**Kick-off: sputter ion pump for laboratory vacuum chambers**

Our customers run surface-analysis and electron-beam chambers at ultra-high vacuum, and oil or vibration spoils their work. They need a sputter ion pump that bolts to the chamber and holds it there for years. We plan to build 300 a year. It is mid-priced laboratory equipment: cost matters, but a leak costs the customer more than the pump.

**Performance**
- At least 50 L/s for nitrogen, measured at the inlet.
- Takes over from another pump at 1e-3 mbar and reaches 1e-11 mbar after baking.
- Gases are nitrogen, oxygen, carbon monoxide and hydrogen, with argon only in traces.
- Helium leak rate below 1e-10 mbar·L/s.
- At least 35,000 hours at 1e-6 mbar before the internals wear out. Worn internals and the electrical feedthrough must be replaceable without cutting a weld.

**Interfaces**
- Inlet: CF100 to ISO 3669 (152 mm outside, sixteen 8.4 mm holes on 130.3 mm, copper gasket).
- Supply: a separate controller gives +7 kV DC and limits the current. Its cable plug fits a 6 mm pin and a 19 mm round body.
- Earth lead with an M5 lug.

**Size and handling**
- Within 420 mm wide, 350 mm long from the inlet face and 220 mm high, without the cable.
- No more than 30 kg.
- Works in any position, stands on a bench with the inlet up, and hangs level from one hook with the inlet horizontal.

**Environment**
- Baked at 250 °C, magnets in place. Only the cable plug and soft parts around it may come off.
- The envelope bears 1 bar from outside, cold and at 250 °C, without permanent set.
- Still air is the only cooling.

Processes and suppliers are open.

The designer's answer:

## What the brief fixes

Anything in the vacuum must survive 250 °C and give off almost no gas. That leaves stainless steel, titanium, copper, alumina and a sealing alloy, joined by welds, brazes or screws. The other governing demand is service without cutting: the internals must come out through the CF100 inlet, whose bore is 104 mm.

Load cases:
- 1 bar on every wall, at 250 °C.
- The pump hung from its inlet flange: 26 kg × 9.81 × 0.186 m = 47 N·m.
- 7 kV between anode and earth.

## Getting 50 L/s through a 104 mm hole

A cell 20 mm across in about 0.12 T should pump roughly 1.5 L/s. I estimate 250 L/s for the path from flange to cells, so 56 cells giving 84 L/s leave 84 × 250 / 334 = 63 L/s at the inlet.

| Layout of 56 cells | Result |
|---|---|
| One element, 8 × 7 cells | 162 mm wide and 56 thick: diagonal 171 mm, won't pass the neck |
| One element, 4 × 14 cells | 282 mm anode; its pocket would end about 426 mm behind the face, limit 350 |
| **Two elements, 4 × 7 cells each** | 82 × 56 mm: diagonal 99.3 mm, passes |

Three columns instead of four would leave about 50 L/s, with nothing in hand. So a central box, 128 mm square, carries a flat pocket on each side. Each element goes down the neck, then sideways into its pocket.

I choose a diode: earthed titanium plates facing a positive anode. A triode holds argon better, but adds grids and a second insulated electrode to a 60 mm pocket. Argon comes only in traces here.

## Stacking the pocket

Across the 60 mm inside height:
- cells 36 mm long, with an 8 mm gap to each cathode
- two 2 mm cathodes
- domed screw heads, 1.65 mm a side, on which the element slides

That leaves 0.35 mm of play a side. Air pressure bows the 3 mm pocket wall inward by about 0.1 mm (clamped plate, 121 mm span), which takes up only part of that play.

Alumina standoffs carry the anode, and drawn cups shade them from sputtered titanium. In baking, the 142 mm steel anode grows 0.55 mm and the titanium between its screws 0.31 mm. The wave washers leave 0.4 mm for the difference.

Two brackets spring each element edgewise against two rests.

## A field that survives 250 °C

| Magnet | Verdict |
|---|---|
| Neodymium | Stronger and thinner, but loses magnetisation at 250 °C |
| Samarium-cobalt | Stands the heat; too dear for this price class |
| **Ferrite, 150 × 100 × 25.4 mm** | Stands the heat; heavy |

Two slabs face each other across 69.2 mm. Without leakage they would give 0.40 × 50.8 / 120 = 0.17 T; with leakage I expect about 0.12 T on average. So flat a slab, lying loose, works against up to about 250 kA/m of its own field, so the order specifies a coercivity of 310 kA/m as well as remanence.

A C-shaped yoke would carry all the useful flux one way: 0.12 T × 0.015 m² / (105 × 8 mm²) = 2.1 T, which saturates mild steel. A closed ring halves that to 1.1 T, before leakage. Each ring is a bent U closed by a rear plate. It slides off sideways without opening the vacuum, and its legs run past the rear screws as feet.

## Bringing in 7 kV

The feedthrough sits on its own CF16 joint at the neck, so it unbolts. The ceramic is brazed to a sleeve and cap of iron-nickel-cobalt alloy, which expands nearly as alumina does. The 5 mm pin has 5.5 mm of vacuum around it in the 16 mm port. A rod and two thin straps lead on to the anodes.

## Knife edges without a face groove

A one-piece flange needs a face-grooving tool. I turn each knife edge on a separate ring, where the flank runs out at the rim and tip and flanks are cut in one chucking. The seam between ring and flange lies outside the seal.

## Materials and processes at 300 a year

This volume pays for jigs and simple press tools, not for casting dies.

| Pieces | Material | Process | What it asks |
|---|---|---|---|
| Flanges, knife rings, side port, extension rod | 304L | turned, drilled | weld sockets or stubs |
| Box and pocket shells, plates, pocket ends | 304L, 3 mm; ends 2.5 mm | laser, bend, TIG | inside radius of one thickness |
| Neck, cells | 304L tube | sawn | stock sizes |
| Brackets, bands, straps, magnet stops | 304L | laser, bend | holes clear of bends |
| Element rests, magnet keepers | 304L | laser | flat |
| Yoke lugs, lifting loop | 304L flat bar | lugs sawn and tapped, loop bent | stock sections |
| Sputter shields | 304L, 0.5 mm | drawn, pierced | shallow cup, round corners |
| Cathodes | titanium grade 2 | laser under argon | flat |
| Sleeve, cap, pin | Kovar | turned, nickel-plated for brazing | close braze gaps |
| Insulator, standoffs | alumina | fired, ground | no threads |
| Yokes | S235 | bent bar, laser-cut plate, welded, painted | no seam under a magnet |

Bought: magnets, copper gaskets, plug ring, weld studs, screws, nuts and washers. The port screws are silver-plated so that they don't seize in baking.

## Order of assembly

1. Braze the insulator, sleeve, cap and pin; weld the sleeve to its knife ring through the loose flange.
2. Weld the pockets, with their rests and lugs. Stud-weld the open box shells, then close the box and add the neck with its flanges. Leak-test and clean.
3. Build both elements on the bench. Lower each through the inlet with its strap bent aside, slide it into its pocket and clamp it.
4. Bolt on the feedthrough, its rod passing through both straps, and tighten the rod's nut through the inlet.
5. Bake and leak-test, then slide on the magnet units.

## Check against the brief

| Target | Verdict |
|---|---|
| 50 L/s | To be tested; 63 estimated |
| 1e-3 to 1e-11 mbar | To be tested |
| Leak below 1e-10 mbar·L/s | To be tested on every pump |
| 35,000 h | To be tested; about 40,000 estimated |
| Service without cutting | Met: elements pass the neck with 4.7 mm to spare; feedthrough unbolts |
| CF100, plug, earth lead | Met: standard flange sizes; 6 mm pin, 19 mm body; M5 stud. Holding 7 kV is to be tested on every pump |
| 420 × 350 × 220 mm | Met: 369 × 314 × 192, over pocket ends, yoke feet and lifting loop |
| 30 kg | Met: about 26, of which magnets and yokes are 16.4 |
| Any position, stands inlet up | Met: elements are clamped, and captive when hot; the feet pass the screw heads by 2.4 mm |
| Hangs level | To be tested; the loop is over the calculated centre of mass |
| 250 °C bake | To be tested; plug and rubber ring come off; the yokes' paint isn't specified yet and must stand the heat |
| 1 bar, hot | To be tested: 0.49 × 0.1 × (122/3)² = 81 MPa at the box's long edges, yield about 108; this formula doesn't cover the corners of the pockets' openings, which need a finite-element analysis before release, as does the top plate round the neck under the hung pump's weight |
| Still air | Met in steady use: 1 mA × 7 kV = 7 W at 1e-6 mbar, over about 0.2 m² of outside at 10 W/m²K, warms it by some 4 K; starting to be tested |
| Mid price | Not costed; needs quotes for 300 a year before release |

Weak spots, of which I accept all but the first:
- The box wall has a margin of only 1.3 on hot yield. Thicker sheet would add mass. This one stays open: if the analysis shows yielding at the openings, the sheet must get thicker, and the 30 kg limit leaves about 4 kg for it.
- The field falls to about 0.09 T in each anode's four corner cells, so they pump less.
- Two inlet bolts beside the side port must go in from the chamber's side; a tapped chamber flange takes studs there.
- The element clamps go slack by up to 0.16 mm in baking, because titanium grows less than steel. The elements stay captive.

design.py (build123d, millimetres) builds the pieces and their assembly, and ends with product, the parts list, where each made piece names the folder of its shop programs. Its other words: bodies: what moves as one, the first standing still; joins: how the copies of a body hold; joints: a tree, each at 0 in the pose drawn; loose: taken away before the rest moves; order: each copy with the way it comes from, and how far; show: about six seconds of the product at work; stands: false if it is held, hung or bolted down; mounted: what a wall, door or bench holds; part_of: the larger machine; yearly: how many are made in a year; spec: the ratings, loads, sizes and flows of such a product.

FILE: design.py
"""Sputter ion pump, 60 L/s diode with a CF100 inlet, lying on its side."""
from math import copysign, radians, tan

from build123d import *


# CF100 and CF16 flanges and gaskets, ISO 3669. As in a rotatable flange, each knife edge is turned on a ring of its own, which
# bears on a seat in the flange. The seam lies outside the seal; inlet and side port are fixed by a press fit
CF100 = dict(od=152, thick=20, bore=104, recess=120.6, knife=115.3, circle=130.3, holes=16, hole=8.4, gasket_bore=101.8, groove=1.3, seat=12, tight=0.08)
CF16 = dict(od=34, thick=7.5, bore=16, recess=21.4, knife=18.3, circle=27, holes=6, hole=4.4, gasket_bore=16.2, groove=1.1, seat=5, tight=0.03)
KNIFE_DEPTH, KNIFE_ANGLE, KNIFE_BACK, RECESS_DEPTH = 0.65, 20, 0.2, 1.2
GASKET_T, GASKET_PLAY = 2, 0.15
LEAK_GROOVE_W = 2
EDGE, HOLE_EDGE = 0.5, 0.2
FIT = 0.1  # play of a machined seat that is welded or brazed
WELD_FIT = 0.4  # play of a welded seat for raw tube or folded sheet
CLEAR = {3: 3.4, 4: 4.5, 5: 5.5, 6: 6.6}
PITCH = {3: 0.5, 4: 0.7, 5: 0.8, 6: 1}

# Envelope; y runs back from the inlet face, and a pocket opens to each side of the central box
AXIS_Z = CF100["od"] / 2
NECK_D = 108  # the usual CF100 tube leaves 11 from each bolt's axis for washer and ring spanner
BOX_W, BOX_H, BOX_Y = 128, 128, 86
NECK_WALL, NECK_Y, WALL, WALL_R = 2, 8, 3, 3
POCKET_L, POCKET_LIP, SEAM_LAND = 185, 40, 15
BOX_L = POCKET_L + 2 * SEAM_LAND
POCKET_H, POCKET_TIP, POCKET_END_T = 66, 182, 2.5
POCKET_X, MID_Y = BOX_W / 2 - WALL, BOX_Y + BOX_L / 2
POCKET_DEPTH = POCKET_TIP - POCKET_X
LOOP_W, LOOP_T = 42, 3
LOOP_H, LOOP_L, LOOP_R, LOOP_Y = 52, 20, 3, 186  # over the centre of mass
EARTH_X, EARTH_Y = 44, 108
LUG_W, LUG_L, LUG_H, LUG_PITCH, LUG_HOLES = 20, 44, 10, 60, 26

# Magnet units: a U of plate closed by a rear plate, with north facing south across the pocket, about 0.12 T in the cells
YOKE_TIP, YOKE_Y, YOKE_H = 171, 90, 136
YOKE_W, YOKE_T, YOKE_R = 105, 8, 8
YOKE_FOOT = 10  # the legs pass the rear screws' heads, and the pump stands on them inlet up
YOKE_X, YOKE_BACK = YOKE_TIP - YOKE_W / 2, MID_Y + POCKET_L / 2 + LUG_H + YOKE_T
YOKE_LEG, YOKE_SEAT = YOKE_BACK + YOKE_FOOT - YOKE_Y, YOKE_H / 2 - YOKE_T
MAGNET_W, MAGNET_L, MAGNET_T = 100, 150, 25.4
CAGE_W, CAGE_L = MAGNET_W + 2, MAGNET_L + 3  # fired ferrite strays 1%
STOP_L, STOP_EAR, STOP_T, STOP_PLAY = 85, 18, 3, 0.5  # the stops stand proud of the ferrite and guide the unit on the pocket
STOP_H = YOKE_SEAT - POCKET_H / 2 - STOP_PLAY
KEEPER_L, KEEPER_H, KEEPER_T, KEEPER_PITCH, KEEPER_TAP, KEEPER_DRILL = 44, 18, 2, 30, 7, 10
KEEPER_HOLES = [(i * (YOKE_H - YOKE_T) / 2, MID_Y - YOKE_Y + j * KEEPER_PITCH / 2, -YOKE_W / 2) for i in (-1, 1) for j in (-1, 1)]

# Feedthrough; z runs outward from the CF16 joint. The two inlet bolts in line with it go in from the chamber's side, or are studs
PORT_X, PORT_Y, PORT_D, PORT_L = 85.5, 51, 19, 34
SLEEVE_D, SLEEVE_L = 19, 26
SLEEVE_BORE, SLEEVE_Z = 17.4, 3.5
RING_BORE, RING_CORD, RING_GROOVE = 14, 3, 3.8
CERAMIC_D, CERAMIC_L, CERAMIC_Z = 19, 22, SLEEVE_Z + SLEEVE_L + RING_GROOVE
CERAMIC_BORE, CERAMIC_END, CERAMIC_LAP = 10, 3, 5  # the bore stands clear of the pin, so that its length is the creepage path
SKIRT_D, SKIRT_L = 13, 6  # shades the brazed edge
NOSE_D, NOSE_L, NOSE_BORE = 8.3, 3, 5.5
CAP_D, CAP_L, CAP_CONE, CAP_Z = 10, 5.5, 2, CERAMIC_Z + CERAMIC_L
TIP_D, TIP_Z = 6, 19
PIN_D, PIN_Z = 5, -37.5
PIN_THREAD, PIN_SEAT, TAIL_D, TAIL_L = 6.5, 3.5, 3.9, 8  # seat and tail are brazed into the cap
PIN_L = CAP_Z + NOSE_L + PIN_SEAT - PIN_Z
TAIL_DEPTH = NOSE_L + PIN_SEAT + TAIL_L + EDGE
ROD_D, ROD_L, ROD_THREAD = 6, 36, 7
VENT_D, VENT_Z = 2.5, 8
ROD_TAP, ROD_DRILL, RELIEF_D, RELIEF_L = 7.6, 10, 3, 1.5

# Element; x and y from the middle of the anode. It passes through the neck and slides into the pocket on its screws' domed heads
ANODE_X = YOKE_TIP - CAGE_W / 2
COLUMNS, ROWS = 4, 7  # about 1.5 L/s a cell: 84 in all, and over 60 at the flange after the gaps and the neck
CELL_D, CELL_WALL, CELL_L = 20, 0.5, 36
BAND_T, BAND_H, BAND_GAP, TERMINAL_Y = 1, 26, 30, -50
ANODE_W, ANODE_L = COLUMNS * CELL_D + 2 * BAND_T, ROWS * CELL_D + 2 * BAND_T
CATHODE_W, CATHODE_T, CATHODE_X, CATHODE_GAP = 82, 2, -1, 52
STANDOFF_D, STANDOFF_L, STANDOFF_PITCH = 9, 13.2, 2 * CELL_D
WAVE_GAP = 0.7  # a wave washer presses each standoff on the anode and lets it grow when hot
SPIGOT_D, SPIGOT_L, SPIGOT_HOLE = 4.8, 2.5, 5
SHIELD_D, SHIELD_L, SHIELD_T, SHIELD_R = 18, 8, 0.5, 2
BRACKET_T, BRACKET_R = 1.5, 2
BRACKET_W, BRACKET_Y = 24, -30
END_W, END_FLANGE, END_R = 78, 14, 2
END_HOLE, END_PITCH = 9, 64
ELEMENT_L = ANODE_L + 2 * (STANDOFF_L + WAVE_GAP + SHIELD_T + BRACKET_T)
CATHODE_L = ELEMENT_L + 4  # its ends are guided by the pocket
CATHODE_HOLES = [(i * END_PITCH / 2, j * (ELEMENT_L / 2 - END_HOLE)) for i in (-1, 1) for j in (-1, 1)]
CATHODE_FRONT = ANODE_X + CATHODE_X - CATHODE_W / 2
# Each bracket's toe clamps a cathode edgewise against two rests; its back nut is set a little short, so that the front nut springs it
FOOT_X, FOOT_TOP, WEB_Z, STUD_Z = 51.5, 45, 23, 40
TOE_X, TOE_Z = CATHODE_FRONT - BRACKET_T, POCKET_H / 2 - WALL - 0.5
REST_L, REST_H, REST_Y = POCKET_TIP - CATHODE_FRONT - CATHODE_W, 58, 78

# Fasteners by thread: head diameter, height, key and crown; flats and height; outside, bore and thickness
CAP_HEAD = {4: (7, 4, 3, 0.4), 6: (10, 6, 5, 0.6)}  # ISO 4762
BUTTON_HEAD = {3: (5.7, 1.65, 2, 1.4)}  # ISO 7380
NUT, THIN_NUT = {3: (5.5, 2.4), 4: (7, 3.2), 5: (8, 4.7)}, {5: (8, 2.7)}  # ISO 4032, ISO 4035
WASHER = {4: (9, 4.3, 0.8), 5: (10, 5.3, 1)}  # ISO 7089
LOCK_WASHER = {4: (7.6, 4.1, 0.9), 5: (9.2, 5.1, 1.2), 6: (11.8, 6.1, 1.6)}  # DIN 127 B
WAVE_WASHER = (10, 5.3, 0.5)  # DIN 137, 0.9 high when free, drawn flat
STUD_FLANGE, ANODE_STUD, BRACKET_STUD, EARTH_STUD = 1, (4, 8), (5, 18), (5, 18)  # ISO 13918

# Link straps: the middle line from the rod's eye to the anode's eye
LINK_T, LINK_W, LINK_R, EYE_D = 0.5, 3.5, 2, 7.5
LINK_BENDS_Y = (62, 100, 127)
ROD_END = ROD_L - PIN_Z - PORT_X
TERMINAL_X = ANODE_X - ANODE_W / 2 - STUD_FLANGE - LINK_T / 2
LONG_LINK, SHORT_LINK = (list(zip((rod, rod, knee, anode, anode), (PORT_Y, *LINK_BENDS_Y, MID_Y + TERMINAL_Y)))
                         for rod, knee, anode in ((ROD_END + 1.5 * LINK_T, 12, TERMINAL_X), (ROD_END + LINK_T / 2, -24, -TERMINAL_X)))

# Knife rings: standard, outside diameter, socket or stub, and where that ends
INLET_KNIFE = (CF100, CF100["recess"] + CF100["tight"], NECK_D + WELD_FIT, NECK_Y)
PORT_KNIFE = (CF16, CF16["recess"] + CF16["tight"], PORT_D - FIT, PORT_L)
FEEDTHROUGH_KNIFE = (CF16, CF16["recess"] - FIT, SLEEVE_D + FIT, SLEEVE_Z)

UP = (Align.CENTER, Align.CENTER, Align.MIN)
DOWN = (Align.CENTER, Align.CENTER, Align.MAX)


def channel(width, first, second, t):
    """Middle line of a U with these outside sizes: its back lies on the x axis."""
    x = (width - t) / 2
    return [(-x, first), (-x, t / 2), (x, t / 2), (x, second)]


# Folded pieces: middle line, thickness, inside radius, width
BODY_SHELL = (channel(BOX_W, BOX_H / 2, BOX_H / 2, WALL), WALL, WALL_R, BOX_L)
POCKET_SHELL = (channel(POCKET_H, POCKET_LIP, POCKET_L - POCKET_LIP, WALL), WALL, WALL_R, POCKET_DEPTH)
LIFTING_LOOP = (channel(LOOP_W, LOOP_H, LOOP_H, LOOP_T), LOOP_T, LOOP_R, LOOP_L)
FRONT_YOKE = (channel(YOKE_H, YOKE_LEG, YOKE_LEG, YOKE_T), YOKE_T, YOKE_R, YOKE_W)
MAGNET_STOP = ([(STOP_T / 2, STOP_EAR), (STOP_T / 2, STOP_T / 2), (STOP_L, STOP_T / 2)], STOP_T, WALL_R, STOP_H)
ANODE_BAND = (channel(ANODE_W, (ANODE_L - BAND_GAP) / 2, (ANODE_L - BAND_GAP) / 2, BAND_T), BAND_T, CELL_D / 2, BAND_H)
END_BRACKET = (channel(CATHODE_GAP, END_FLANGE, END_FLANGE, BRACKET_T), BRACKET_T, END_R, END_W)
ELEMENT_BRACKET = ([(x + BRACKET_T / 2, y) for x, y in [(FOOT_X, FOOT_TOP), (FOOT_X, WEB_Z), (TOE_X, WEB_Z), (TOE_X, TOE_Z)]], BRACKET_T, BRACKET_R, BRACKET_W)


def folded(line, t, radius, width):
    """A strip bent along a middle line in x and y, its width centred on z = 0."""
    with BuildPart() as strip:
        with BuildLine() as middle:
            FilletPolyline(*line, radius=radius + t / 2)
        with BuildSketch(Plane(line[0], x_dir=(0, 0, 1), z_dir=Vector(line[1]) - Vector(line[0]))):
            Rectangle(width, t)
        sweep(path=middle.wire())
    return strip.part


def turned(profile):
    """A solid of revolution about z, from (radius, z) corners."""
    with BuildPart() as solid:
        with BuildSketch(Plane.XZ):
            Polygon(*profile, align=None)
        revolve(axis=Axis.Z)
    return solid.part


def knife_edge(cf, outside):
    """Section of a CF knife edge from the bore to that diameter; the flange's face is z = 0."""
    tip, r = cf["knife"] / 2, outside / 2
    trough = KNIFE_DEPTH + (r - tip) * tan(radians(KNIFE_ANGLE))
    return [(cf["bore"] / 2, RECESS_DEPTH), (tip - KNIFE_BACK, RECESS_DEPTH), (tip, KNIFE_DEPTH), (r, trough)]


def knife_ring(cf, outside, tube_d, end):
    """A knife edge that faces -z. Behind it is a weld socket whose floor is at end, or a stub that reaches so far."""
    r, seat = outside / 2, cf["seat"]
    return turned([*knife_edge(cf, outside), (r, seat - HOLE_EDGE), (r - HOLE_EDGE, seat), (tube_d / 2, seat), (tube_d / 2, end), (cf["bore"] / 2, end)])


def bolt_circle(cf):
    return PolarLocations(cf["circle"] / 2, cf["holes"], 90 + 180 / cf["holes"])  # the holes straddle the grooves


def cf_flange(cf, bore, hole):
    """The bolt ring of a CF flange that faces -z."""
    with BuildPart() as flange:
        Cylinder(cf["od"] / 2, cf["thick"], align=UP)
        chamfer(flange.edges().filter_by(GeomType.CIRCLE), EDGE)
        Hole(bore / 2)
        Cylinder(cf["recess"] / 2, cf["seat"], align=UP, mode=Mode.SUBTRACT)
        with bolt_circle(cf):
            Cylinder(hole / 2, cf["thick"], align=UP, mode=Mode.SUBTRACT)
            Cone(hole / 2 + HOLE_EDGE, hole / 2, HOLE_EDGE, align=UP, mode=Mode.SUBTRACT)
    return flange.part


def leak_grooves(cf):
    """Two round-bottomed radial grooves across the face, which let helium reach the gasket."""
    with BuildPart() as grooves:
        with BuildSketch():
            with PolarLocations(cf["od"] / 2, 2, 90):
                SlotCenterToCenter(cf["od"] - cf["recess"], LEAK_GROOVE_W)
        extrude(amount=cf["groove"])
        fillet(grooves.edges().group_by(Axis.Z)[-1], 0.99 * LEAK_GROOVE_W / 2)
    return grooves.part


def make_inlet_flange():
    with BuildPart() as flange:
        add(cf_flange(CF100, NECK_D + WELD_FIT, CF100["hole"]))
        add(leak_grooves(CF100), mode=Mode.SUBTRACT)
    return flange.part


def make_inlet_knife_ring():
    return knife_ring(*INLET_KNIFE)


def make_neck():
    with BuildPart() as neck:
        with BuildSketch(Plane.XY.offset(NECK_Y)):
            Circle(NECK_D / 2)
            Circle(NECK_D / 2 - NECK_WALL, mode=Mode.SUBTRACT)
        extrude(amount=BOX_Y - NECK_Y)
        with BuildSketch(Plane.YZ):
            with Locations((0, PORT_Y)):
                Circle(PORT_D / 2)
        extrude(amount=-NECK_D, mode=Mode.SUBTRACT)
    return neck.part


def make_side_port():
    return knife_ring(*PORT_KNIFE)


def make_port_flange():
    return cf_flange(CF16, PORT_D + FIT, 4)  # tapped M4


def make_bottom_plate():
    with BuildPart() as plate:
        with BuildSketch():
            RectangleRounded(BOX_W, BOX_H, WALL_R + WALL)
        extrude(amount=WALL)
    return plate.part


def make_top_plate():
    with BuildPart() as plate:
        add(make_bottom_plate())
        Hole((NECK_D + WELD_FIT) / 2)
    return plate.part


def make_body_shell():
    with BuildPart() as shell:
        add(folded(*BODY_SHELL))
        with BuildSketch(Plane.YZ):  # half of each pocket's window
            with Locations((BOX_H / 2, 0)):
                RectangleRounded(POCKET_H + WELD_FIT, POCKET_L + WELD_FIT, WALL_R + WALL + WELD_FIT / 2)
        extrude(amount=BOX_W, both=True, mode=Mode.SUBTRACT)
    return shell.part


def make_pocket_shell():
    """Two of these are welded round a gauge block into a flat tube; the seams lie clear of the magnet stops"""
    return folded(*POCKET_SHELL)


def make_pocket_end():
    """Its seam is fused without filler and dressed flush, for the magnet stops slide over it."""
    with BuildPart() as plate:
        with BuildSketch():
            RectangleRounded(POCKET_L, POCKET_H, EDGE)
        extrude(amount=POCKET_END_T)
    return plate.part


def make_element_rest():  # welded along one side only, so that no gas is shut in
    with BuildPart() as rest:
        Box(REST_L, REST_H, WALL, align=UP)
    return rest.part


def make_lifting_loop():
    return folded(*LIFTING_LOOP)


def make_yoke_lug():  # tapped M6
    with BuildPart() as lug:
        Box(LUG_W, LUG_L, LUG_H, align=UP)
        with GridLocations(0, LUG_HOLES, 1, 2):
            Hole(6 / 2)
    return lug.part


def make_front_yoke():
    """Each leg is one unbroken seat for a magnet."""
    with BuildPart() as yoke:
        add(folded(*FRONT_YOKE))
        with Locations(*KEEPER_HOLES):  # tapped M3
            Cylinder(3 / 2, KEEPER_TAP, align=UP, mode=Mode.SUBTRACT)
            Cylinder((3 - PITCH[3]) / 2, KEEPER_DRILL, align=UP, mode=Mode.SUBTRACT)
    return yoke.part


def make_rear_yoke():  # welded between the legs from behind, it sets their distance
    with BuildPart() as yoke:
        Box(YOKE_W, 2 * YOKE_SEAT, YOKE_T, align=UP)
        with GridLocations(LUG_PITCH, LUG_HOLES, 2, 2):
            Hole(CLEAR[6] / 2)
    return yoke.part


def make_magnet_stop():  # the magnet slides in between two of them, as far as their ears; the weld is on the far side
    return folded(*MAGNET_STOP)


def make_magnet_keeper():  # closes the magnet's way in; x runs through its holes
    with BuildPart() as keeper:
        with BuildSketch():
            with Locations((0, (KEEPER_H - YOKE_T) / 2)):
                RectangleRounded(KEEPER_L, KEEPER_H, 2)
            with GridLocations(KEEPER_PITCH, 0, 2, 1):
                Circle(CLEAR[3] / 2, mode=Mode.SUBTRACT)
        extrude(amount=KEEPER_T)
    return keeper.part


def make_feedthrough_flange():
    with BuildPart() as flange:
        add(cf_flange(CF16, SLEEVE_D + FIT, CF16["hole"]))
        add(leak_grooves(CF16), mode=Mode.SUBTRACT)
    return flange.part


def make_feedthrough_knife_ring():
    return knife_ring(*FEEDTHROUGH_KNIFE)


def tube(outside, bore, length):
    with BuildPart() as ring:
        Cylinder(outside / 2, length, align=UP)
        Hole(bore / 2)
    return ring.part


def make_sleeve():
    with BuildPart() as sleeve:
        add(tube(SLEEVE_D, CF16["bore"], SLEEVE_L))  # flush with the knife ring's bore for an inside weld
        with Locations((0, 0, SLEEVE_L)):  # the insulator stands on this step in the furnace
            Hole(SLEEVE_BORE / 2, CERAMIC_LAP)
    return sleeve.part


def make_insulator(stock=0):
    """stock is left on the two braze seats for grinding."""
    with BuildPart() as insulator:
        Cylinder(CERAMIC_D / 2, CERAMIC_L, align=UP)
        fillet(insulator.edges().group_by(Axis.Z)[-1], 1)
        with Locations((0, 0, CERAMIC_L)):
            Cylinder(NOSE_D / 2 + stock, NOSE_L, align=UP)  # seat of the cap
        Cylinder(RING_BORE / 2, RING_GROOVE, align=DOWN)  # groove for the plug ring
        with Locations((0, 0, -RING_GROOVE)):
            Cylinder((SLEEVE_BORE - FIT) / 2 + stock, CERAMIC_LAP, align=DOWN)  # seat of the sleeve
            Cylinder(SKIRT_D / 2, CERAMIC_LAP + SKIRT_L, align=DOWN)
        Hole(NOSE_BORE / 2)
        with BuildSketch(Plane.XY.offset(CERAMIC_L - CERAMIC_END)):
            Circle(CERAMIC_BORE / 2)
        extrude(amount=-2 * CERAMIC_L, mode=Mode.SUBTRACT)
    return insulator.part


CAP_PROFILE = [(CAP_D / 2, 0), (CAP_D / 2, CAP_L), (TIP_D / 2, CAP_L + CAP_CONE), (TIP_D / 2, TIP_Z - EDGE), (TIP_D / 2 - EDGE, TIP_Z)]


def make_cap():
    with BuildPart() as cap:
        add(turned([(0, 0), *CAP_PROFILE, (0, TIP_Z)]))
        Cylinder((NOSE_D + FIT) / 2, NOSE_L, align=UP, mode=Mode.SUBTRACT)
        Cylinder((PIN_D + FIT) / 2, NOSE_L + PIN_SEAT, align=UP, mode=Mode.SUBTRACT)
        Cylinder((TAIL_D + FIT) / 2, TAIL_DEPTH, align=UP, mode=Mode.SUBTRACT)
    return cap.part


def m4_end(start, tip):
    """Section of an M4 end, from its start to the axis at its tip."""
    return [(2, start), (2, tip - copysign(EDGE, tip)), (2 - EDGE, tip), (0, tip)]


def make_pin():
    tail = [(0, PIN_L + TAIL_L), (TAIL_D / 2, PIN_L + TAIL_L), (TAIL_D / 2, PIN_L)]
    relief = [(RELIEF_D / 2, 0), (RELIEF_D / 2, -RELIEF_L)]
    return turned([*tail, (PIN_D / 2, PIN_L), (PIN_D / 2, 0), *relief, *m4_end(-RELIEF_L, -PIN_THREAD)])


def make_extension_rod():
    with BuildPart() as rod:
        add(turned([(0, 0), (ROD_D / 2, 0), (ROD_D / 2, ROD_L), *m4_end(ROD_L, ROD_L + ROD_THREAD)]))  # the thread runs out on a plain shank, which centres the eyes
        Cylinder(4 / 2, ROD_TAP, align=UP, mode=Mode.SUBTRACT)
        Cylinder((4 - PITCH[4]) / 2, ROD_DRILL, align=UP, mode=Mode.SUBTRACT)
        with Locations((0, 0, VENT_Z)):  # vents the thread, and takes a holding pin while the nut is tightened
            Cylinder(VENT_D / 2, ROD_D + 1, rotation=(90, 0, 0), mode=Mode.SUBTRACT)
    return rod.part


def link_strap(line):
    with BuildPart() as strap:
        add(folded(line, LINK_T, LINK_R, LINK_W))
        with Locations(line[0], line[-1]):
            Cylinder(EYE_D / 2, LINK_T, rotation=(0, 90, 0))
            Cylinder(CLEAR[4] / 2, LINK_T, rotation=(0, 90, 0), mode=Mode.SUBTRACT)
    return strap.part


def make_long_link():
    return link_strap(LONG_LINK)


def make_short_link():  # behind the rod
    return link_strap(SHORT_LINK)


def make_anode_cell():
    return tube(CELL_D, CELL_D - 2 * CELL_WALL, CELL_L)


def standoff_holes(section):
    with BuildPart() as strip:
        add(folded(*section))
        with Locations(Plane.XZ), GridLocations(STANDOFF_PITCH, 0, 2, 1):
            Hole(SPIGOT_HOLE / 2)
    return strip.part


def make_anode_band():
    return standoff_holes(ANODE_BAND)


def make_standoff(stock=0):
    """stock is left on the shoulders and spigots for grinding."""
    with BuildPart() as standoff:
        Cylinder(STANDOFF_D / 2, STANDOFF_L + 2 * stock)
        Cylinder(SPIGOT_D / 2 + stock, STANDOFF_L + 2 * SPIGOT_L)
    return standoff.part


def cup_form(inset):
    """The room inside a shield's outer skin, less inset."""
    with BuildPart() as form:
        with Locations((0, 0, inset)):
            Cylinder(SHIELD_D / 2 - inset, SHIELD_L - inset, align=UP)
        fillet(form.edges().group_by(Axis.Z)[0], SHIELD_R + SHIELD_T - inset)
    return form.part


def make_sputter_shield():
    with BuildPart() as shield:
        add(cup_form(0))
        add(cup_form(SHIELD_T), mode=Mode.SUBTRACT)
        Hole(SPIGOT_HOLE / 2)
    return shield.part


def make_end_bracket():
    with BuildPart() as bracket:
        add(folded(*END_BRACKET))
        with Locations(Plane.XZ), GridLocations(0, STANDOFF_PITCH, 1, 2):
            Hole(SPIGOT_HOLE / 2)
        with Locations(Plane.YZ), Locations((END_HOLE, 0)), GridLocations(0, END_PITCH, 1, 2):
            Hole(CLEAR[3] / 2)
    return bracket.part


def make_cathode():
    with BuildPart() as cathode:
        with BuildSketch():
            with Locations((CATHODE_X, 0)):
                RectangleRounded(CATHODE_W, CATHODE_L, 2)
            with Locations(*CATHODE_HOLES):
                Circle(CLEAR[3] / 2, mode=Mode.SUBTRACT)
        extrude(amount=CATHODE_T)
    return cathode.part


def make_element_bracket():
    with BuildPart() as bracket:
        add(folded(*ELEMENT_BRACKET))
        with Locations(Plane.YZ.offset(FOOT_X)), Locations((STUD_Z, 0)):
            Hole(CLEAR[5] / 2)
    return bracket.part


# Bought parts
def make_gasket(cf):
    """Copper gasket about z = 0, with the bite of a knife edge in each face."""
    with BuildPart() as gasket:
        Cylinder((cf["recess"] - GASKET_PLAY) / 2, GASKET_T)
        Hole(cf["gasket_bore"] / 2)
        for turn in (0, 180):
            add(knife_ring(cf, cf["recess"], cf["knife"], cf["thick"]), rotation=(turn, 0, 0), mode=Mode.SUBTRACT)
    return gasket.part


def make_magnet():
    with BuildPart() as magnet:
        Box(MAGNET_W, MAGNET_L, MAGNET_T, align=UP)
        chamfer(magnet.edges(), 1)
    return magnet.part


def make_plug_ring():
    with BuildPart() as ring:
        Torus((RING_BORE + RING_CORD) / 2, RING_CORD / 2)
    return ring.part


def make_screw(kind, d, length):
    head_d, head_h, key, crown = kind[d]
    with BuildPart() as screw:
        Cylinder(head_d / 2, head_h, align=UP)
        fillet(screw.edges().group_by(Axis.Z)[-1], crown)
        Cylinder(d / 2, length, align=DOWN)
        with BuildSketch(Plane.XY.offset(head_h)):
            RegularPolygon(key / 2, 6, major_radius=False)
        extrude(amount=-head_h / 2, mode=Mode.SUBTRACT)
    return screw.part


def make_nut(d, kind=NUT):
    flats, height = kind[d]
    r, bevel = flats / 2, flats / 16
    with BuildPart() as nut:
        with BuildSketch():
            RegularPolygon(r, 6, major_radius=False, rotation=30)
        extrude(amount=height)
        add(turned([(d / 2, 0), (r - 0.1, 0), (1.2 * r, bevel), (1.2 * r, height - bevel), (r - 0.1, height), (d / 2, height)]), mode=Mode.INTERSECT)
    return nut.part


def make_washer(d):
    return tube(*WASHER[d])


def make_lock_washer(d):
    outside, bore, t = LOCK_WASHER[d]
    with BuildPart() as washer:
        add(tube(outside, bore, t))
        with Locations((outside / 2, 0, t / 2)):
            Box(outside, t / 3, 4 * t, rotation=(30, 0, 0), mode=Mode.SUBTRACT)
    return washer.part


def make_weld_stud(d, length):
    with BuildPart() as stud:
        Cylinder((d + 1.5) / 2, STUD_FLANGE, align=UP)
        Cylinder(d / 2, length, align=UP)
        chamfer(stud.edges().group_by(Axis.Z)[-1], EDGE)
    return stud.part


if __name__ == "__main__":
    pump = Pos(0, 0, AXIS_Z)
    inlet = pump * Rot(X=-90)  # z runs back along the inlet axis
    port = pump * Pos(-PORT_X, PORT_Y, 0) * Rot(Y=-90)  # z runs outward
    sides = [pump * Pos(0, MID_Y, 0) * Rot(Y=turn) for turn in (0, 180)]  # right, left
    units = [side * Pos(YOKE_X, 0, 0) for side in sides]
    elements = [side * Pos(ANODE_X, 0, 0) for side in sides]
    seats = [element * Rot(X=turn) * Pos(0, 0, -YOKE_SEAT) for element in elements for turn in (0, 180)]
    stops = [seat * Pos(0, 0, STOP_H / 2) * Rot(X=turn) for seat in seats for turn in (0, 180)]
    keepers = [seat * Pos(CAGE_W / 2, 0, -YOKE_T / 2) * Plane.YZ.location for seat in seats]
    ends = [element * Rot(Z=turn) for element in elements for turn in (0, 180)]
    shields = [end * Pos(i * STANDOFF_PITCH / 2, BRACKET_T - ELEMENT_L / 2, 0) * Rot(X=-90) for end in ends for i in (-1, 1)]
    lugs = [unit * Pos(i * LUG_PITCH / 2, POCKET_L / 2, 0) * Rot(X=-90) for unit in units for i in (-1, 1)]
    yoke_screws = [lug * Pos(0, i * LUG_HOLES / 2, LUG_H + YOKE_T) for lug in lugs for i in (-1, 1)]
    brackets = [side * Pos(0, BRACKET_Y, 0) * Rot(X=turn) for side in sides for turn in (90, -90)]
    inward = Rot(Y=-90)
    terminals = [element * Pos(-ANODE_W / 2, TERMINAL_Y, 0) * inward for element in elements]
    feet = [bracket * Pos(FOOT_X, STUD_Z, 0) * inward for bracket in brackets]
    eyes = [terminal * Pos(0, 0, STUD_FLANGE + LINK_T + WASHER[4][2]) for terminal in terminals]
    rod_eye = port * Pos(0, 0, PIN_Z - ROD_L - 2 * LINK_T) * Rot(X=180)
    earth = pump * Pos(EARTH_X, EARTH_Y, BOX_H / 2)
    base_nut = earth * Pos(0, 0, STUD_FLANGE + WASHER[5][2])
    earth_lug = base_nut * Pos(0, 0, NUT[5][1] + WASHER[5][2])  # the earth lead's lug goes here, between two washers and two nuts

    def on_cathodes(z):
        return [element * Pos(x, y) * Rot(X=turn) * Pos(0, 0, z) for element in elements for turn in (0, 180) for x, y in CATHODE_HOLES]

    def copies(piece, places, offset=Pos()):
        return [place * offset * piece for place in places]

    m4_nut, m5_nut = make_nut(4), make_nut(5)
    assembly = Compound(children=[
        inlet * make_inlet_flange(),  # Inlet flange-1
        inlet * make_inlet_knife_ring(),  # Inlet knife ring-1
        inlet * make_gasket(CF100),  # Inlet gasket-1
        inlet * make_neck(),  # Neck-1
        inlet * Pos(0, 0, BOX_Y - WALL) * make_top_plate(),  # Top plate-1
        inlet * Pos(0, 0, BOX_Y + BOX_L) * make_bottom_plate(),  # Bottom plate-1
        *copies(make_body_shell(), sides, Pos(0, 0, BOX_H / 2) * Rot(X=-90)),  # Body shell
        *copies(make_pocket_shell(), [side * Rot(X=turn) for side in sides for turn in (0, 180)], Pos(POCKET_X + POCKET_DEPTH / 2, -POCKET_L / 2, 0) * inward),  # Pocket shell
        *copies(make_pocket_end(), sides, Plane.YZ.offset(POCKET_TIP).location),  # Pocket end
        *copies(make_element_rest(), [side * Rot(X=turn) for side in sides for turn in (90, -90)], Pos(POCKET_TIP - REST_L / 2, 0, REST_Y)),  # Element rest
        *copies(make_yoke_lug(), lugs),  # Yoke lug
        pump * Pos(0, LOOP_Y, BOX_H / 2 + LOOP_H) * Rot(X=-90) * make_lifting_loop(),  # Lifting loop-1
        earth * make_weld_stud(*EARTH_STUD),  # Earth stud-1
        *copies(make_washer(5), [base_nut * Rot(X=180), earth_lug * Rot(X=180), earth_lug]),  # Earth washer
        earth_lug * Pos(0, 0, WASHER[5][2]) * make_lock_washer(5),  # Earth lock washer-1
        *copies(m5_nut, [base_nut, earth_lug * Pos(0, 0, WASHER[5][2] + LOCK_WASHER[5][2])]),  # Earth nut
        port * Rot(X=180) * make_side_port(),  # Side port-1
        port * Rot(X=180) * make_port_flange(),  # Port flange-1
        port * make_gasket(CF16),  # Port gasket-1
        port * make_feedthrough_flange(),  # Feedthrough flange-1
        port * make_feedthrough_knife_ring(),  # Feedthrough knife ring-1
        *copies(make_screw(CAP_HEAD, 4, 14), [port * hole for hole in bolt_circle(CF16)], Pos(0, 0, CF16["thick"])),  # Port screw
        port * Pos(0, 0, SLEEVE_Z) * make_sleeve(),  # Sleeve-1
        port * Pos(0, 0, CERAMIC_Z) * make_insulator(),  # Insulator-1
        port * Pos(0, 0, CERAMIC_Z - RING_GROOVE / 2) * make_plug_ring(),  # Plug ring-1
        port * Pos(0, 0, CAP_Z) * make_cap(),  # Cap-1
        port * Pos(0, 0, PIN_Z) * make_pin(),  # Pin-1
        port * Pos(0, 0, PIN_Z) * Rot(X=180) * make_extension_rod(),  # Extension rod-1
        pump * make_short_link(),  # Short link-1
        pump * make_long_link(),  # Long link-1
        *copies(make_lock_washer(4), [*eyes, rod_eye]),  # Link lock washer
        rod_eye * Pos(0, 0, LOCK_WASHER[4][2]) * m4_nut,  # Rod nut-1
        *copies(make_anode_cell(), [element * cell for element in elements for cell in GridLocations(CELL_D, CELL_D, COLUMNS, ROWS)], Pos(0, 0, -CELL_L / 2)),  # Anode cell
        *copies(make_anode_band(), ends, Pos(0, -ANODE_L / 2, 0)),  # Anode band
        *copies(make_weld_stud(*ANODE_STUD), terminals),  # Anode stud
        *copies(make_washer(4), terminals, Pos(0, 0, STUD_FLANGE + LINK_T)),  # Anode washer
        *copies(m4_nut, eyes, Pos(0, 0, LOCK_WASHER[4][2])),  # Anode nut
        *copies(make_standoff(), shields, Pos(0, 0, SHIELD_T + WAVE_GAP + STANDOFF_L / 2)),  # Standoff
        *copies(tube(*WAVE_WASHER), shields, Pos(0, 0, SHIELD_T)),  # Wave washer
        *copies(make_sputter_shield(), shields),  # Sputter shield
        *copies(make_end_bracket(), ends, Pos(0, -ELEMENT_L / 2, 0) * inward),  # End bracket
        *copies(make_cathode(), [element * Pos(0, 0, z) for element in elements for z in (CATHODE_GAP / 2, -CATHODE_GAP / 2 - CATHODE_T)]),  # Cathode
        *copies(make_screw(BUTTON_HEAD, 3, 8), on_cathodes(CATHODE_GAP / 2 + CATHODE_T)),  # Cathode screw
        *copies(make_nut(3), on_cathodes(CATHODE_GAP / 2 - BRACKET_T), Rot(X=180)),  # Cathode nut
        *copies(make_element_bracket(), brackets),  # Element bracket
        *copies(make_weld_stud(*BRACKET_STUD), brackets, Pos(POCKET_X, STUD_Z, 0) * inward),  # Bracket stud
        *copies(make_nut(5, THIN_NUT), brackets, Pos(FOOT_X + BRACKET_T, STUD_Z, 0) * Rot(Y=90)),  # Back nut
        *copies(make_lock_washer(5), feet),  # Bracket lock washer
        *copies(m5_nut, feet, Pos(0, 0, LOCK_WASHER[5][2])),  # Bracket nut
        *copies(make_front_yoke(), units, Pos(0, YOKE_Y - MID_Y, 0) * inward),  # Front yoke
        *copies(make_rear_yoke(), units, Pos(0, YOKE_BACK - MID_Y, 0) * Rot(X=90)),  # Rear yoke
        *copies(make_magnet_stop(), stops, Pos(-CAGE_W / 2 - STOP_T, -CAGE_L / 2 - STOP_T, 0)),  # Magnet stop
        *copies(make_magnet(), seats),  # Magnet
        *copies(make_magnet_keeper(), keepers),  # Magnet keeper
        *copies(make_screw(BUTTON_HEAD, 3, 8), [keeper * Pos(i * KEEPER_PITCH / 2, 0, KEEPER_T) for keeper in keepers for i in (-1, 1)]),  # Keeper screw
        *copies(make_lock_washer(6), yoke_screws),  # Yoke lock washer
        *copies(make_screw(CAP_HEAD, 6, 16), yoke_screws, Pos(0, 0, LOCK_WASHER[6][2])),  # Yoke screw
    ])


def made(name, material="stainless steel 304L", finish="stainless steel", **more):
    return {name: {"folder": name.lower().replace(" ", "_"), "material": material, "finish": finish, **more}}


def bought(name, what, material="stainless steel 304", finish="stainless steel", **more):
    return {name: {"bought": what, "material": material, "finish": finish, **more}}


def thread(male, d, start, end):
    return {"male": male, "d": d, "pitch": PITCH[d], "from": [0, 0, start], "to": [0, 0, end]}


def weld_stud(name, d, length):
    return bought(name, f"weld stud M{d} x {length}, ISO 13918 PT, stainless A2", threads=[thread(True, d, 2, length)])


def lock_washer(name, d):
    outside, bore, t = LOCK_WASHER[d]
    return bought(name, f"spring lock washer M{d}, DIN 127 B, {bore} x {outside} x {t}", "stainless spring steel 301")


def own(name, n, each=1):
    """The copies of a piece in the nth set of so many."""
    return [f"{name}-{n * each + i + 1}" for i in range(each)]


def put(names, *path):
    return {"put": [names] if isinstance(names, str) else names, **({"path": path} if path else {})}


def pocket_steps(n, x):
    shells = own("Pocket shell", n, 2)
    return [
        {"group": f"pocket end {n + 1}", "steps": [put(own("Pocket end", n)), put(own("Element rest", n, 2), (-20 * x, 0, 0))]},
        {"group": f"pocket {n + 1}", "steps": [
            put(shells[0]), put(shells[1], (0, 40, 0)),
            put(own("Yoke lug", n, 2), (0, 20, 0)),
            put(f"@pocket end {n + 1}", (40 * x, 0, 0))]}]


def shell_steps(n):
    """The studs are gun-welded over their whole face, through a template, while the shell lies open."""
    right, left = own("Bracket stud", n), own("Bracket stud", 3 - n)
    return {"group": f"shell {n + 1}", "steps": [put(own("Body shell", n)), put(right, (-20, 0, 0), (0, -100, 0)), put(left, (20, 0, 0), (0, -100, 0))]}


def element_steps(n, x):
    """Builds one element with its link, lowers it through the neck and shifts it into the pocket on side x. The thin link bends aside on the way."""
    cells, screws, nuts = own("Anode cell", n, COLUMNS * ROWS), own("Cathode screw", n, 8), own("Cathode nut", n, 8)
    bands, cathodes, ends = own("Anode band", n, 2), own("Cathode", n, 2), ((2 * n, -1), (2 * n + 1, 1))
    terminal = [own("Anode stud", n), ("Long link-1", "Short link-1")[n], *(own(name, n) for name in ("Anode washer", "Link lock washer", "Anode nut"))]
    return [
        *[{"group": f"end {e + 1}", "steps": [put(own("End bracket", e)), put(own("Sputter shield", e, 2), (0, -20 * y, 0))]} for e, y in ends],
        {"group": f"element {n + 1}", "steps": [
            put(cells[0]), *[put(cell, (0, 0, 40)) for cell in cells[1:]],
            put(bands[0], (0, -80, 0)), put(bands[1], (0, 80, 0)),
            *[put(piece, (-20 * x, 0, 0)) for piece in terminal],
            *[put(piece, (0, 20 * y, 0)) for e, y in ends for piece in (own("Standoff", e, 2), own("Wave washer", e, 2), f"@end {e + 1}")],
            put(cathodes[0], (0, 0, 20 * x)), put(screws[:4], (0, 0, 15 * x)), put(nuts[:4], (0, 0, -6 * x)),
            put(cathodes[1], (0, 0, -20 * x)), put(screws[4:], (0, 0, -15 * x)), put(nuts[4:], (0, 0, 6 * x))]},
        put(f"@element {n + 1}", (-(ANODE_X + CATHODE_X) * x, 0, 0), (0, -300, 0))]


def fixing_steps(n, x):
    return [put(own(name, 2 * n + i), (-45 * x, 0, 0), (0, 0, -10 * z), (0, -200, 0))
            for i, z in enumerate((x, -x)) for name in ("Back nut", "Element bracket", "Bracket lock washer", "Bracket nut")]


def magnet_steps(n, x):
    return [
        {"group": f"magnets {n + 1}", "steps": [
            put(own("Front yoke", n)), put(own("Magnet stop", n, 4), (120 * x, 0, 0)), put(own("Rear yoke", n), (0, 30, 0)),
            put(own("Magnet", n, 2), (120 * x, 0, 0)),  # after painting, in a guide fixture
            put(own("Magnet keeper", n, 2), (20 * x, 0, 0)), put(own("Keeper screw", n, 4), (20 * x, 0, 0))]},
        put(f"@magnets {n + 1}", (130 * x, 0, 0)), put(own("Yoke lock washer", n, 4), (0, 30, 0)), put(own("Yoke screw", n, 4), (0, 30, 0))]


def side_joins(n):
    """TIG on the envelope, right through the wall where the torch can't get inside; MAG on the yoke; stud and spot welds in the element."""
    cells, bands, shells = own("Anode cell", n, COLUMNS * ROWS), own("Anode band", n, 2), own("Pocket shell", n, 2)
    front, rear = own("Front yoke", n) + own("Rear yoke", n)
    bodies, stops = own("Body shell", n) + own("Body shell", 1 - n), own("Magnet stop", n, 4)
    welds = [
        shells, (front, rear), (*own("Anode stud", n), bands[0]),
        *[(front, stop) for stop in stops], *[(*own("Pocket end", n), rest) for rest in own("Element rest", n, 2)],
        (bodies[0], "Top plate-1"), (bodies[0], "Bottom plate-1"),
        *zip(bodies, own("Bracket stud", n, 2)), *[(body, shell) for body in bodies for shell in shells],
        *[(*own("Pocket end", n), shell) for shell in shells],
        *[(lug, shells[1]) for lug in own("Yoke lug", n, 2)],
        *zip(cells, cells[ROWS:]), *[cells[i - 1:i + 1] for i in range(len(cells)) if i % ROWS],
        *[(bands[0], cell) for cell in cells[::ROWS]], *[(bands[1], cell) for cell in cells[ROWS - 1::ROWS]],
        *[(bands[row > ROWS // 2], column[row]) for column in (cells[:ROWS], cells[-ROWS:]) for row in range(1, ROWS - 1) if row != ROWS // 2],
        *[(shield, *own("End bracket", e)) for e in (2 * n, 2 * n + 1) for shield in own("Sputter shield", e, 2)]]
    return [[*pair, "weld"] for pair in welds] + [[magnet, front, "magnet"] for magnet in own("Magnet", n, 2)]


KOVAR = "nickel alloy Kovar"  # an iron-nickel-cobalt sealing alloy, ASTM F15
SOFT_STEEL = "mild steel S235"
BAKED = "#ab9870 stainless steel"  # the straw tint that baking leaves
MATT, PAINT = "#77736a stainless steel", "#48484a paint"
ENVELOPE = {"Inlet knife ring": 1, "Neck": 1, "Side port": 1, "Top plate": 1, "Bottom plate": 1, "Body shell": 2, "Pocket shell": 4, "Pocket end": 2,
            "Feedthrough knife ring": 1, "Sleeve": 1, "Insulator": 1, "Cap": 1}
INSIDE = {"Cathode": 4, "Anode cell": 2 * COLUMNS * ROWS, "Anode band": 4, "Sputter shield": 8, "Standoff": 8, "Wave washer": 8, "End bracket": 4, "Element rest": 4,
          "Cathode screw": 16, "Cathode nut": 16, "Element bracket": 4, "Bracket stud": 4, "Back nut": 4, "Bracket nut": 4, "Bracket lock washer": 4,
          "Pin": 1, "Extension rod": 1, "Rod nut": 1, "Long link": 1, "Short link": 1, "Anode stud": 2, "Anode washer": 2, "Anode nut": 2,
          "Link lock washer": 3, "Inlet gasket": 1, "Port gasket": 1}
product = {
    "name": "Sputter ion pump, 60 L/s diode, CF100",
    "yearly": 300,
    "pieces": {
        **made("Inlet flange", finish=BAKED), **made("Neck", finish=MATT), **made("Side port", finish=MATT),
        **made("Inlet knife ring", finish=MATT), **made("Port flange", finish=BAKED), **made("Feedthrough knife ring"),
        **made("Top plate", finish=MATT), **made("Bottom plate", finish=MATT), **made("Body shell", finish=MATT),
        **made("Pocket shell", inside=MATT), **made("Pocket end"), **made("Element rest"), **made("Yoke lug"), **made("Lifting loop"),
        **made("Feedthrough flange", finish=BAKED), **made("Sleeve", KOVAR), **made("Cap", KOVAR),
        **made("Pin", KOVAR, threads=[thread(True, 4, -PIN_THREAD, -RELIEF_L)]),
        **made("Extension rod", threads=[thread(False, 4, 0, ROD_TAP), thread(True, 4, ROD_L + RELIEF_L, ROD_L + ROD_THREAD)]),
        **made("Insulator", "ceramic Al2O3", "white ceramic"), **made("Standoff", "ceramic Al2O3", "white ceramic"),
        **made("Long link", flexible=True), **made("Short link", flexible=True),
        **made("Anode cell"), **made("Anode band"), **made("Sputter shield"), **made("End bracket"),
        **made("Cathode", "titanium grade 2", "titanium"), **made("Element bracket"),
        **made("Front yoke", SOFT_STEEL, PAINT), **made("Rear yoke", SOFT_STEEL, PAINT), **made("Magnet stop", finish=PAINT), **made("Magnet keeper"),
        **bought("Magnet", "ferrite block magnet 150 x 100 x 25.4, Y30H-2, Br 0.40 T, HcJ 310 kA/m", "ferrite magnet", "black ferrite", grams=1870),  # so flat a slab needs high coercivity
        **bought("Inlet gasket", "CF copper gasket CF100", "copper OFHC", "copper", grams=58),
        **bought("Port gasket", "CF copper gasket CF16", "copper OFHC", "copper", grams=2.5),
        **bought("Plug ring", "ORING 14x3", "rubber FKM", "black rubber"),  # steadies the plug on the air side and seals nothing; it comes off for baking
        **weld_stud("Bracket stud", *BRACKET_STUD), **weld_stud("Earth stud", *EARTH_STUD), **weld_stud("Anode stud", *ANODE_STUD),
        **bought("Port screw", "ISO4762 M4x14 silver-plated", finish="silver"),  # so that they do not seize in baking
        **bought("Yoke screw", "ISO4762 M6x16"), **bought("Wave washer", "DIN137 M5", "stainless spring steel 301"),
        **lock_washer("Link lock washer", 4), **lock_washer("Bracket lock washer", 5), **lock_washer("Earth lock washer", 5), **lock_washer("Yoke lock washer", 6),
        **bought("Cathode screw", "ISO7380 M3x8"), **bought("Keeper screw", "ISO7380 M3x8"),
        **bought("Cathode nut", "ISO4032 M3"), **bought("Rod nut", "ISO4032 M4"), **bought("Anode nut", "ISO4032 M4"),
        **bought("Bracket nut", "ISO4032 M5"), **bought("Earth nut", "ISO4032 M5"), **bought("Back nut", "ISO4035 M5"),
        **bought("Anode washer", "ISO7089 M4"), **bought("Earth washer", "ISO7089 M5")},
    "bodies": {"pump": [], "gasket": ["Inlet gasket-1"]},
    # The gasket sticks in its recess and comes right out; in use the chamber's flange and 16 M8 bolts clamp it
    "joints": [{"name": "gasket", "type": "slide", "on": "pump", "moves": "gasket", "at": [0, 0, AXIS_Z], "axis": [0, -1, 0], "range": [0, 30], "loose": True}],
    "joins": [
        ["Sleeve-1", "Insulator-1", "braze"], ["Cap-1", "Insulator-1", "braze"], ["Pin-1", "Cap-1", "braze"],
        ["Sleeve-1", "Feedthrough knife ring-1", "weld"], ["Inlet knife ring-1", "Inlet flange-1", "press"], ["Side port-1", "Port flange-1", "press"],
        *[["Body shell-1", other, "weld"] for other in ("Body shell-2", "Lifting loop-1", "Earth stud-1")],
        *[["Neck-1", other, "weld"] for other in ("Inlet knife ring-1", "Side port-1", "Top plate-1")],
        *side_joins(0), *side_joins(1)],
    "order": [
        {"group": "terminal", "steps": [put("Insulator-1"), put("Sleeve-1", (20, 0, 0)), put("Cap-1", (-20, 0, 0)), put("Pin-1", (80, 0, 0))]},
        {"group": "feedthrough", "steps": [put("Feedthrough knife ring-1"), put("Feedthrough flange-1", (-20, 0, 0)), put("@terminal", (-60, 0, 0)), put("Extension rod-1", (20, 0, 0))]},
        {"group": "port", "steps": [put("Port flange-1"), put("Side port-1", (-50, 0, 0))]},
        {"group": "flange", "steps": [put("Inlet flange-1"), put("Inlet knife ring-1", (0, -30, 0))]},  # the flanges are warmed, and the punch bears inside the knife edge
        {"group": "inlet", "steps": [put("Neck-1"), put("@port", (-20, 0, 0)), put("@flange", (0, -30, 0)), put("Top plate-1", (0, 20, 0))]},
        *pocket_steps(0, 1), *pocket_steps(1, -1), shell_steps(0), shell_steps(1),
        put("@shell 2"), put("@pocket 1", (0, 0, 50)), put("@pocket 2", (0, 0, 50)), put("@shell 1", (0, 0, 50)),
        put("Bottom plate-1", (0, 30, 0)), put("@inlet", (0, -30, 0)),
        put(["Lifting loop-1", "Earth stud-1"], (0, 0, 30)),
        *element_steps(0, 1), *element_steps(1, -1), *fixing_steps(0, 1), *fixing_steps(1, -1),
        put("Port gasket-1", (-20, 0, 0)), put("@feedthrough", (-100, 0, 0)), put(own("Port screw", 0, 6), (-80, 0, 0)),
        *[put(copy, (15, 0, 0), (0, -80, 0)) for copy in ("Link lock washer-3", "Rod nut-1")],
        *magnet_steps(0, 1), *magnet_steps(1, -1),
        *[put(f"Earth {copy}", (0, 0, 30)) for copy in ("washer-1", "nut-1", "washer-2", "washer-3", "lock washer-1", "nut-2")],
        put("Plug ring-1", (-60, 0, 0)),  # stretched over the ceramic
        put("Inlet gasket-1", (0, -20, 0))],
    "show": [{"move": {"gasket": 30}, "seconds": 3}, {"move": {"gasket": 0}, "seconds": 3}],
    "stands": False,
    "mounted": ["Inlet flange-1"],
    "part_of": "ultra-high vacuum system",
    "spec": {
        "mates": [["Inlet flange-1", "CF100 flange", [0, 0, AXIS_Z], [0, -1, 0]],
                  ["Port flange-1", "CF16 flange", [-PORT_X, PORT_Y, AXIS_Z], [-1, 0, 0]],
                  ["Feedthrough flange-1", "CF16 flange", [-PORT_X, PORT_Y, AXIS_Z], [1, 0, 0]],
                  ["Inlet gasket-1", "CF100 gasket"], ["Port gasket-1", "CF16 gasket"]],
        "vacuum": [copy for name, count in ENVELOPE.items() for copy in own(name, 0, count)],
        "wetted": [copy for name, count in (ENVELOPE | INSIDE).items() for copy in own(name, 0, count)],
        "meets": ["N2", "H2", "O2", "CO", "Ar"],
        # There is no outlet: each flow ends in a cell, where titanium binds the gas
        "flows": [{"of": "nitrogen", "bar": 0, "in": [0, NECK_Y, AXIS_Z], "out": [x * ANODE_X, MID_Y, AXIS_Z]} for x in (1, -1)],
        "loads": [{"in": "Pocket shell-1", "bar": 1}],  # the air presses from outside, on the whole envelope
        "mbar": 1e-11, "bake_c": 250, "volts": 7000, "watts": 7, "grams": 25600},  # DC from a separate controller that limits the current; watts at 1e-6 mbar
}
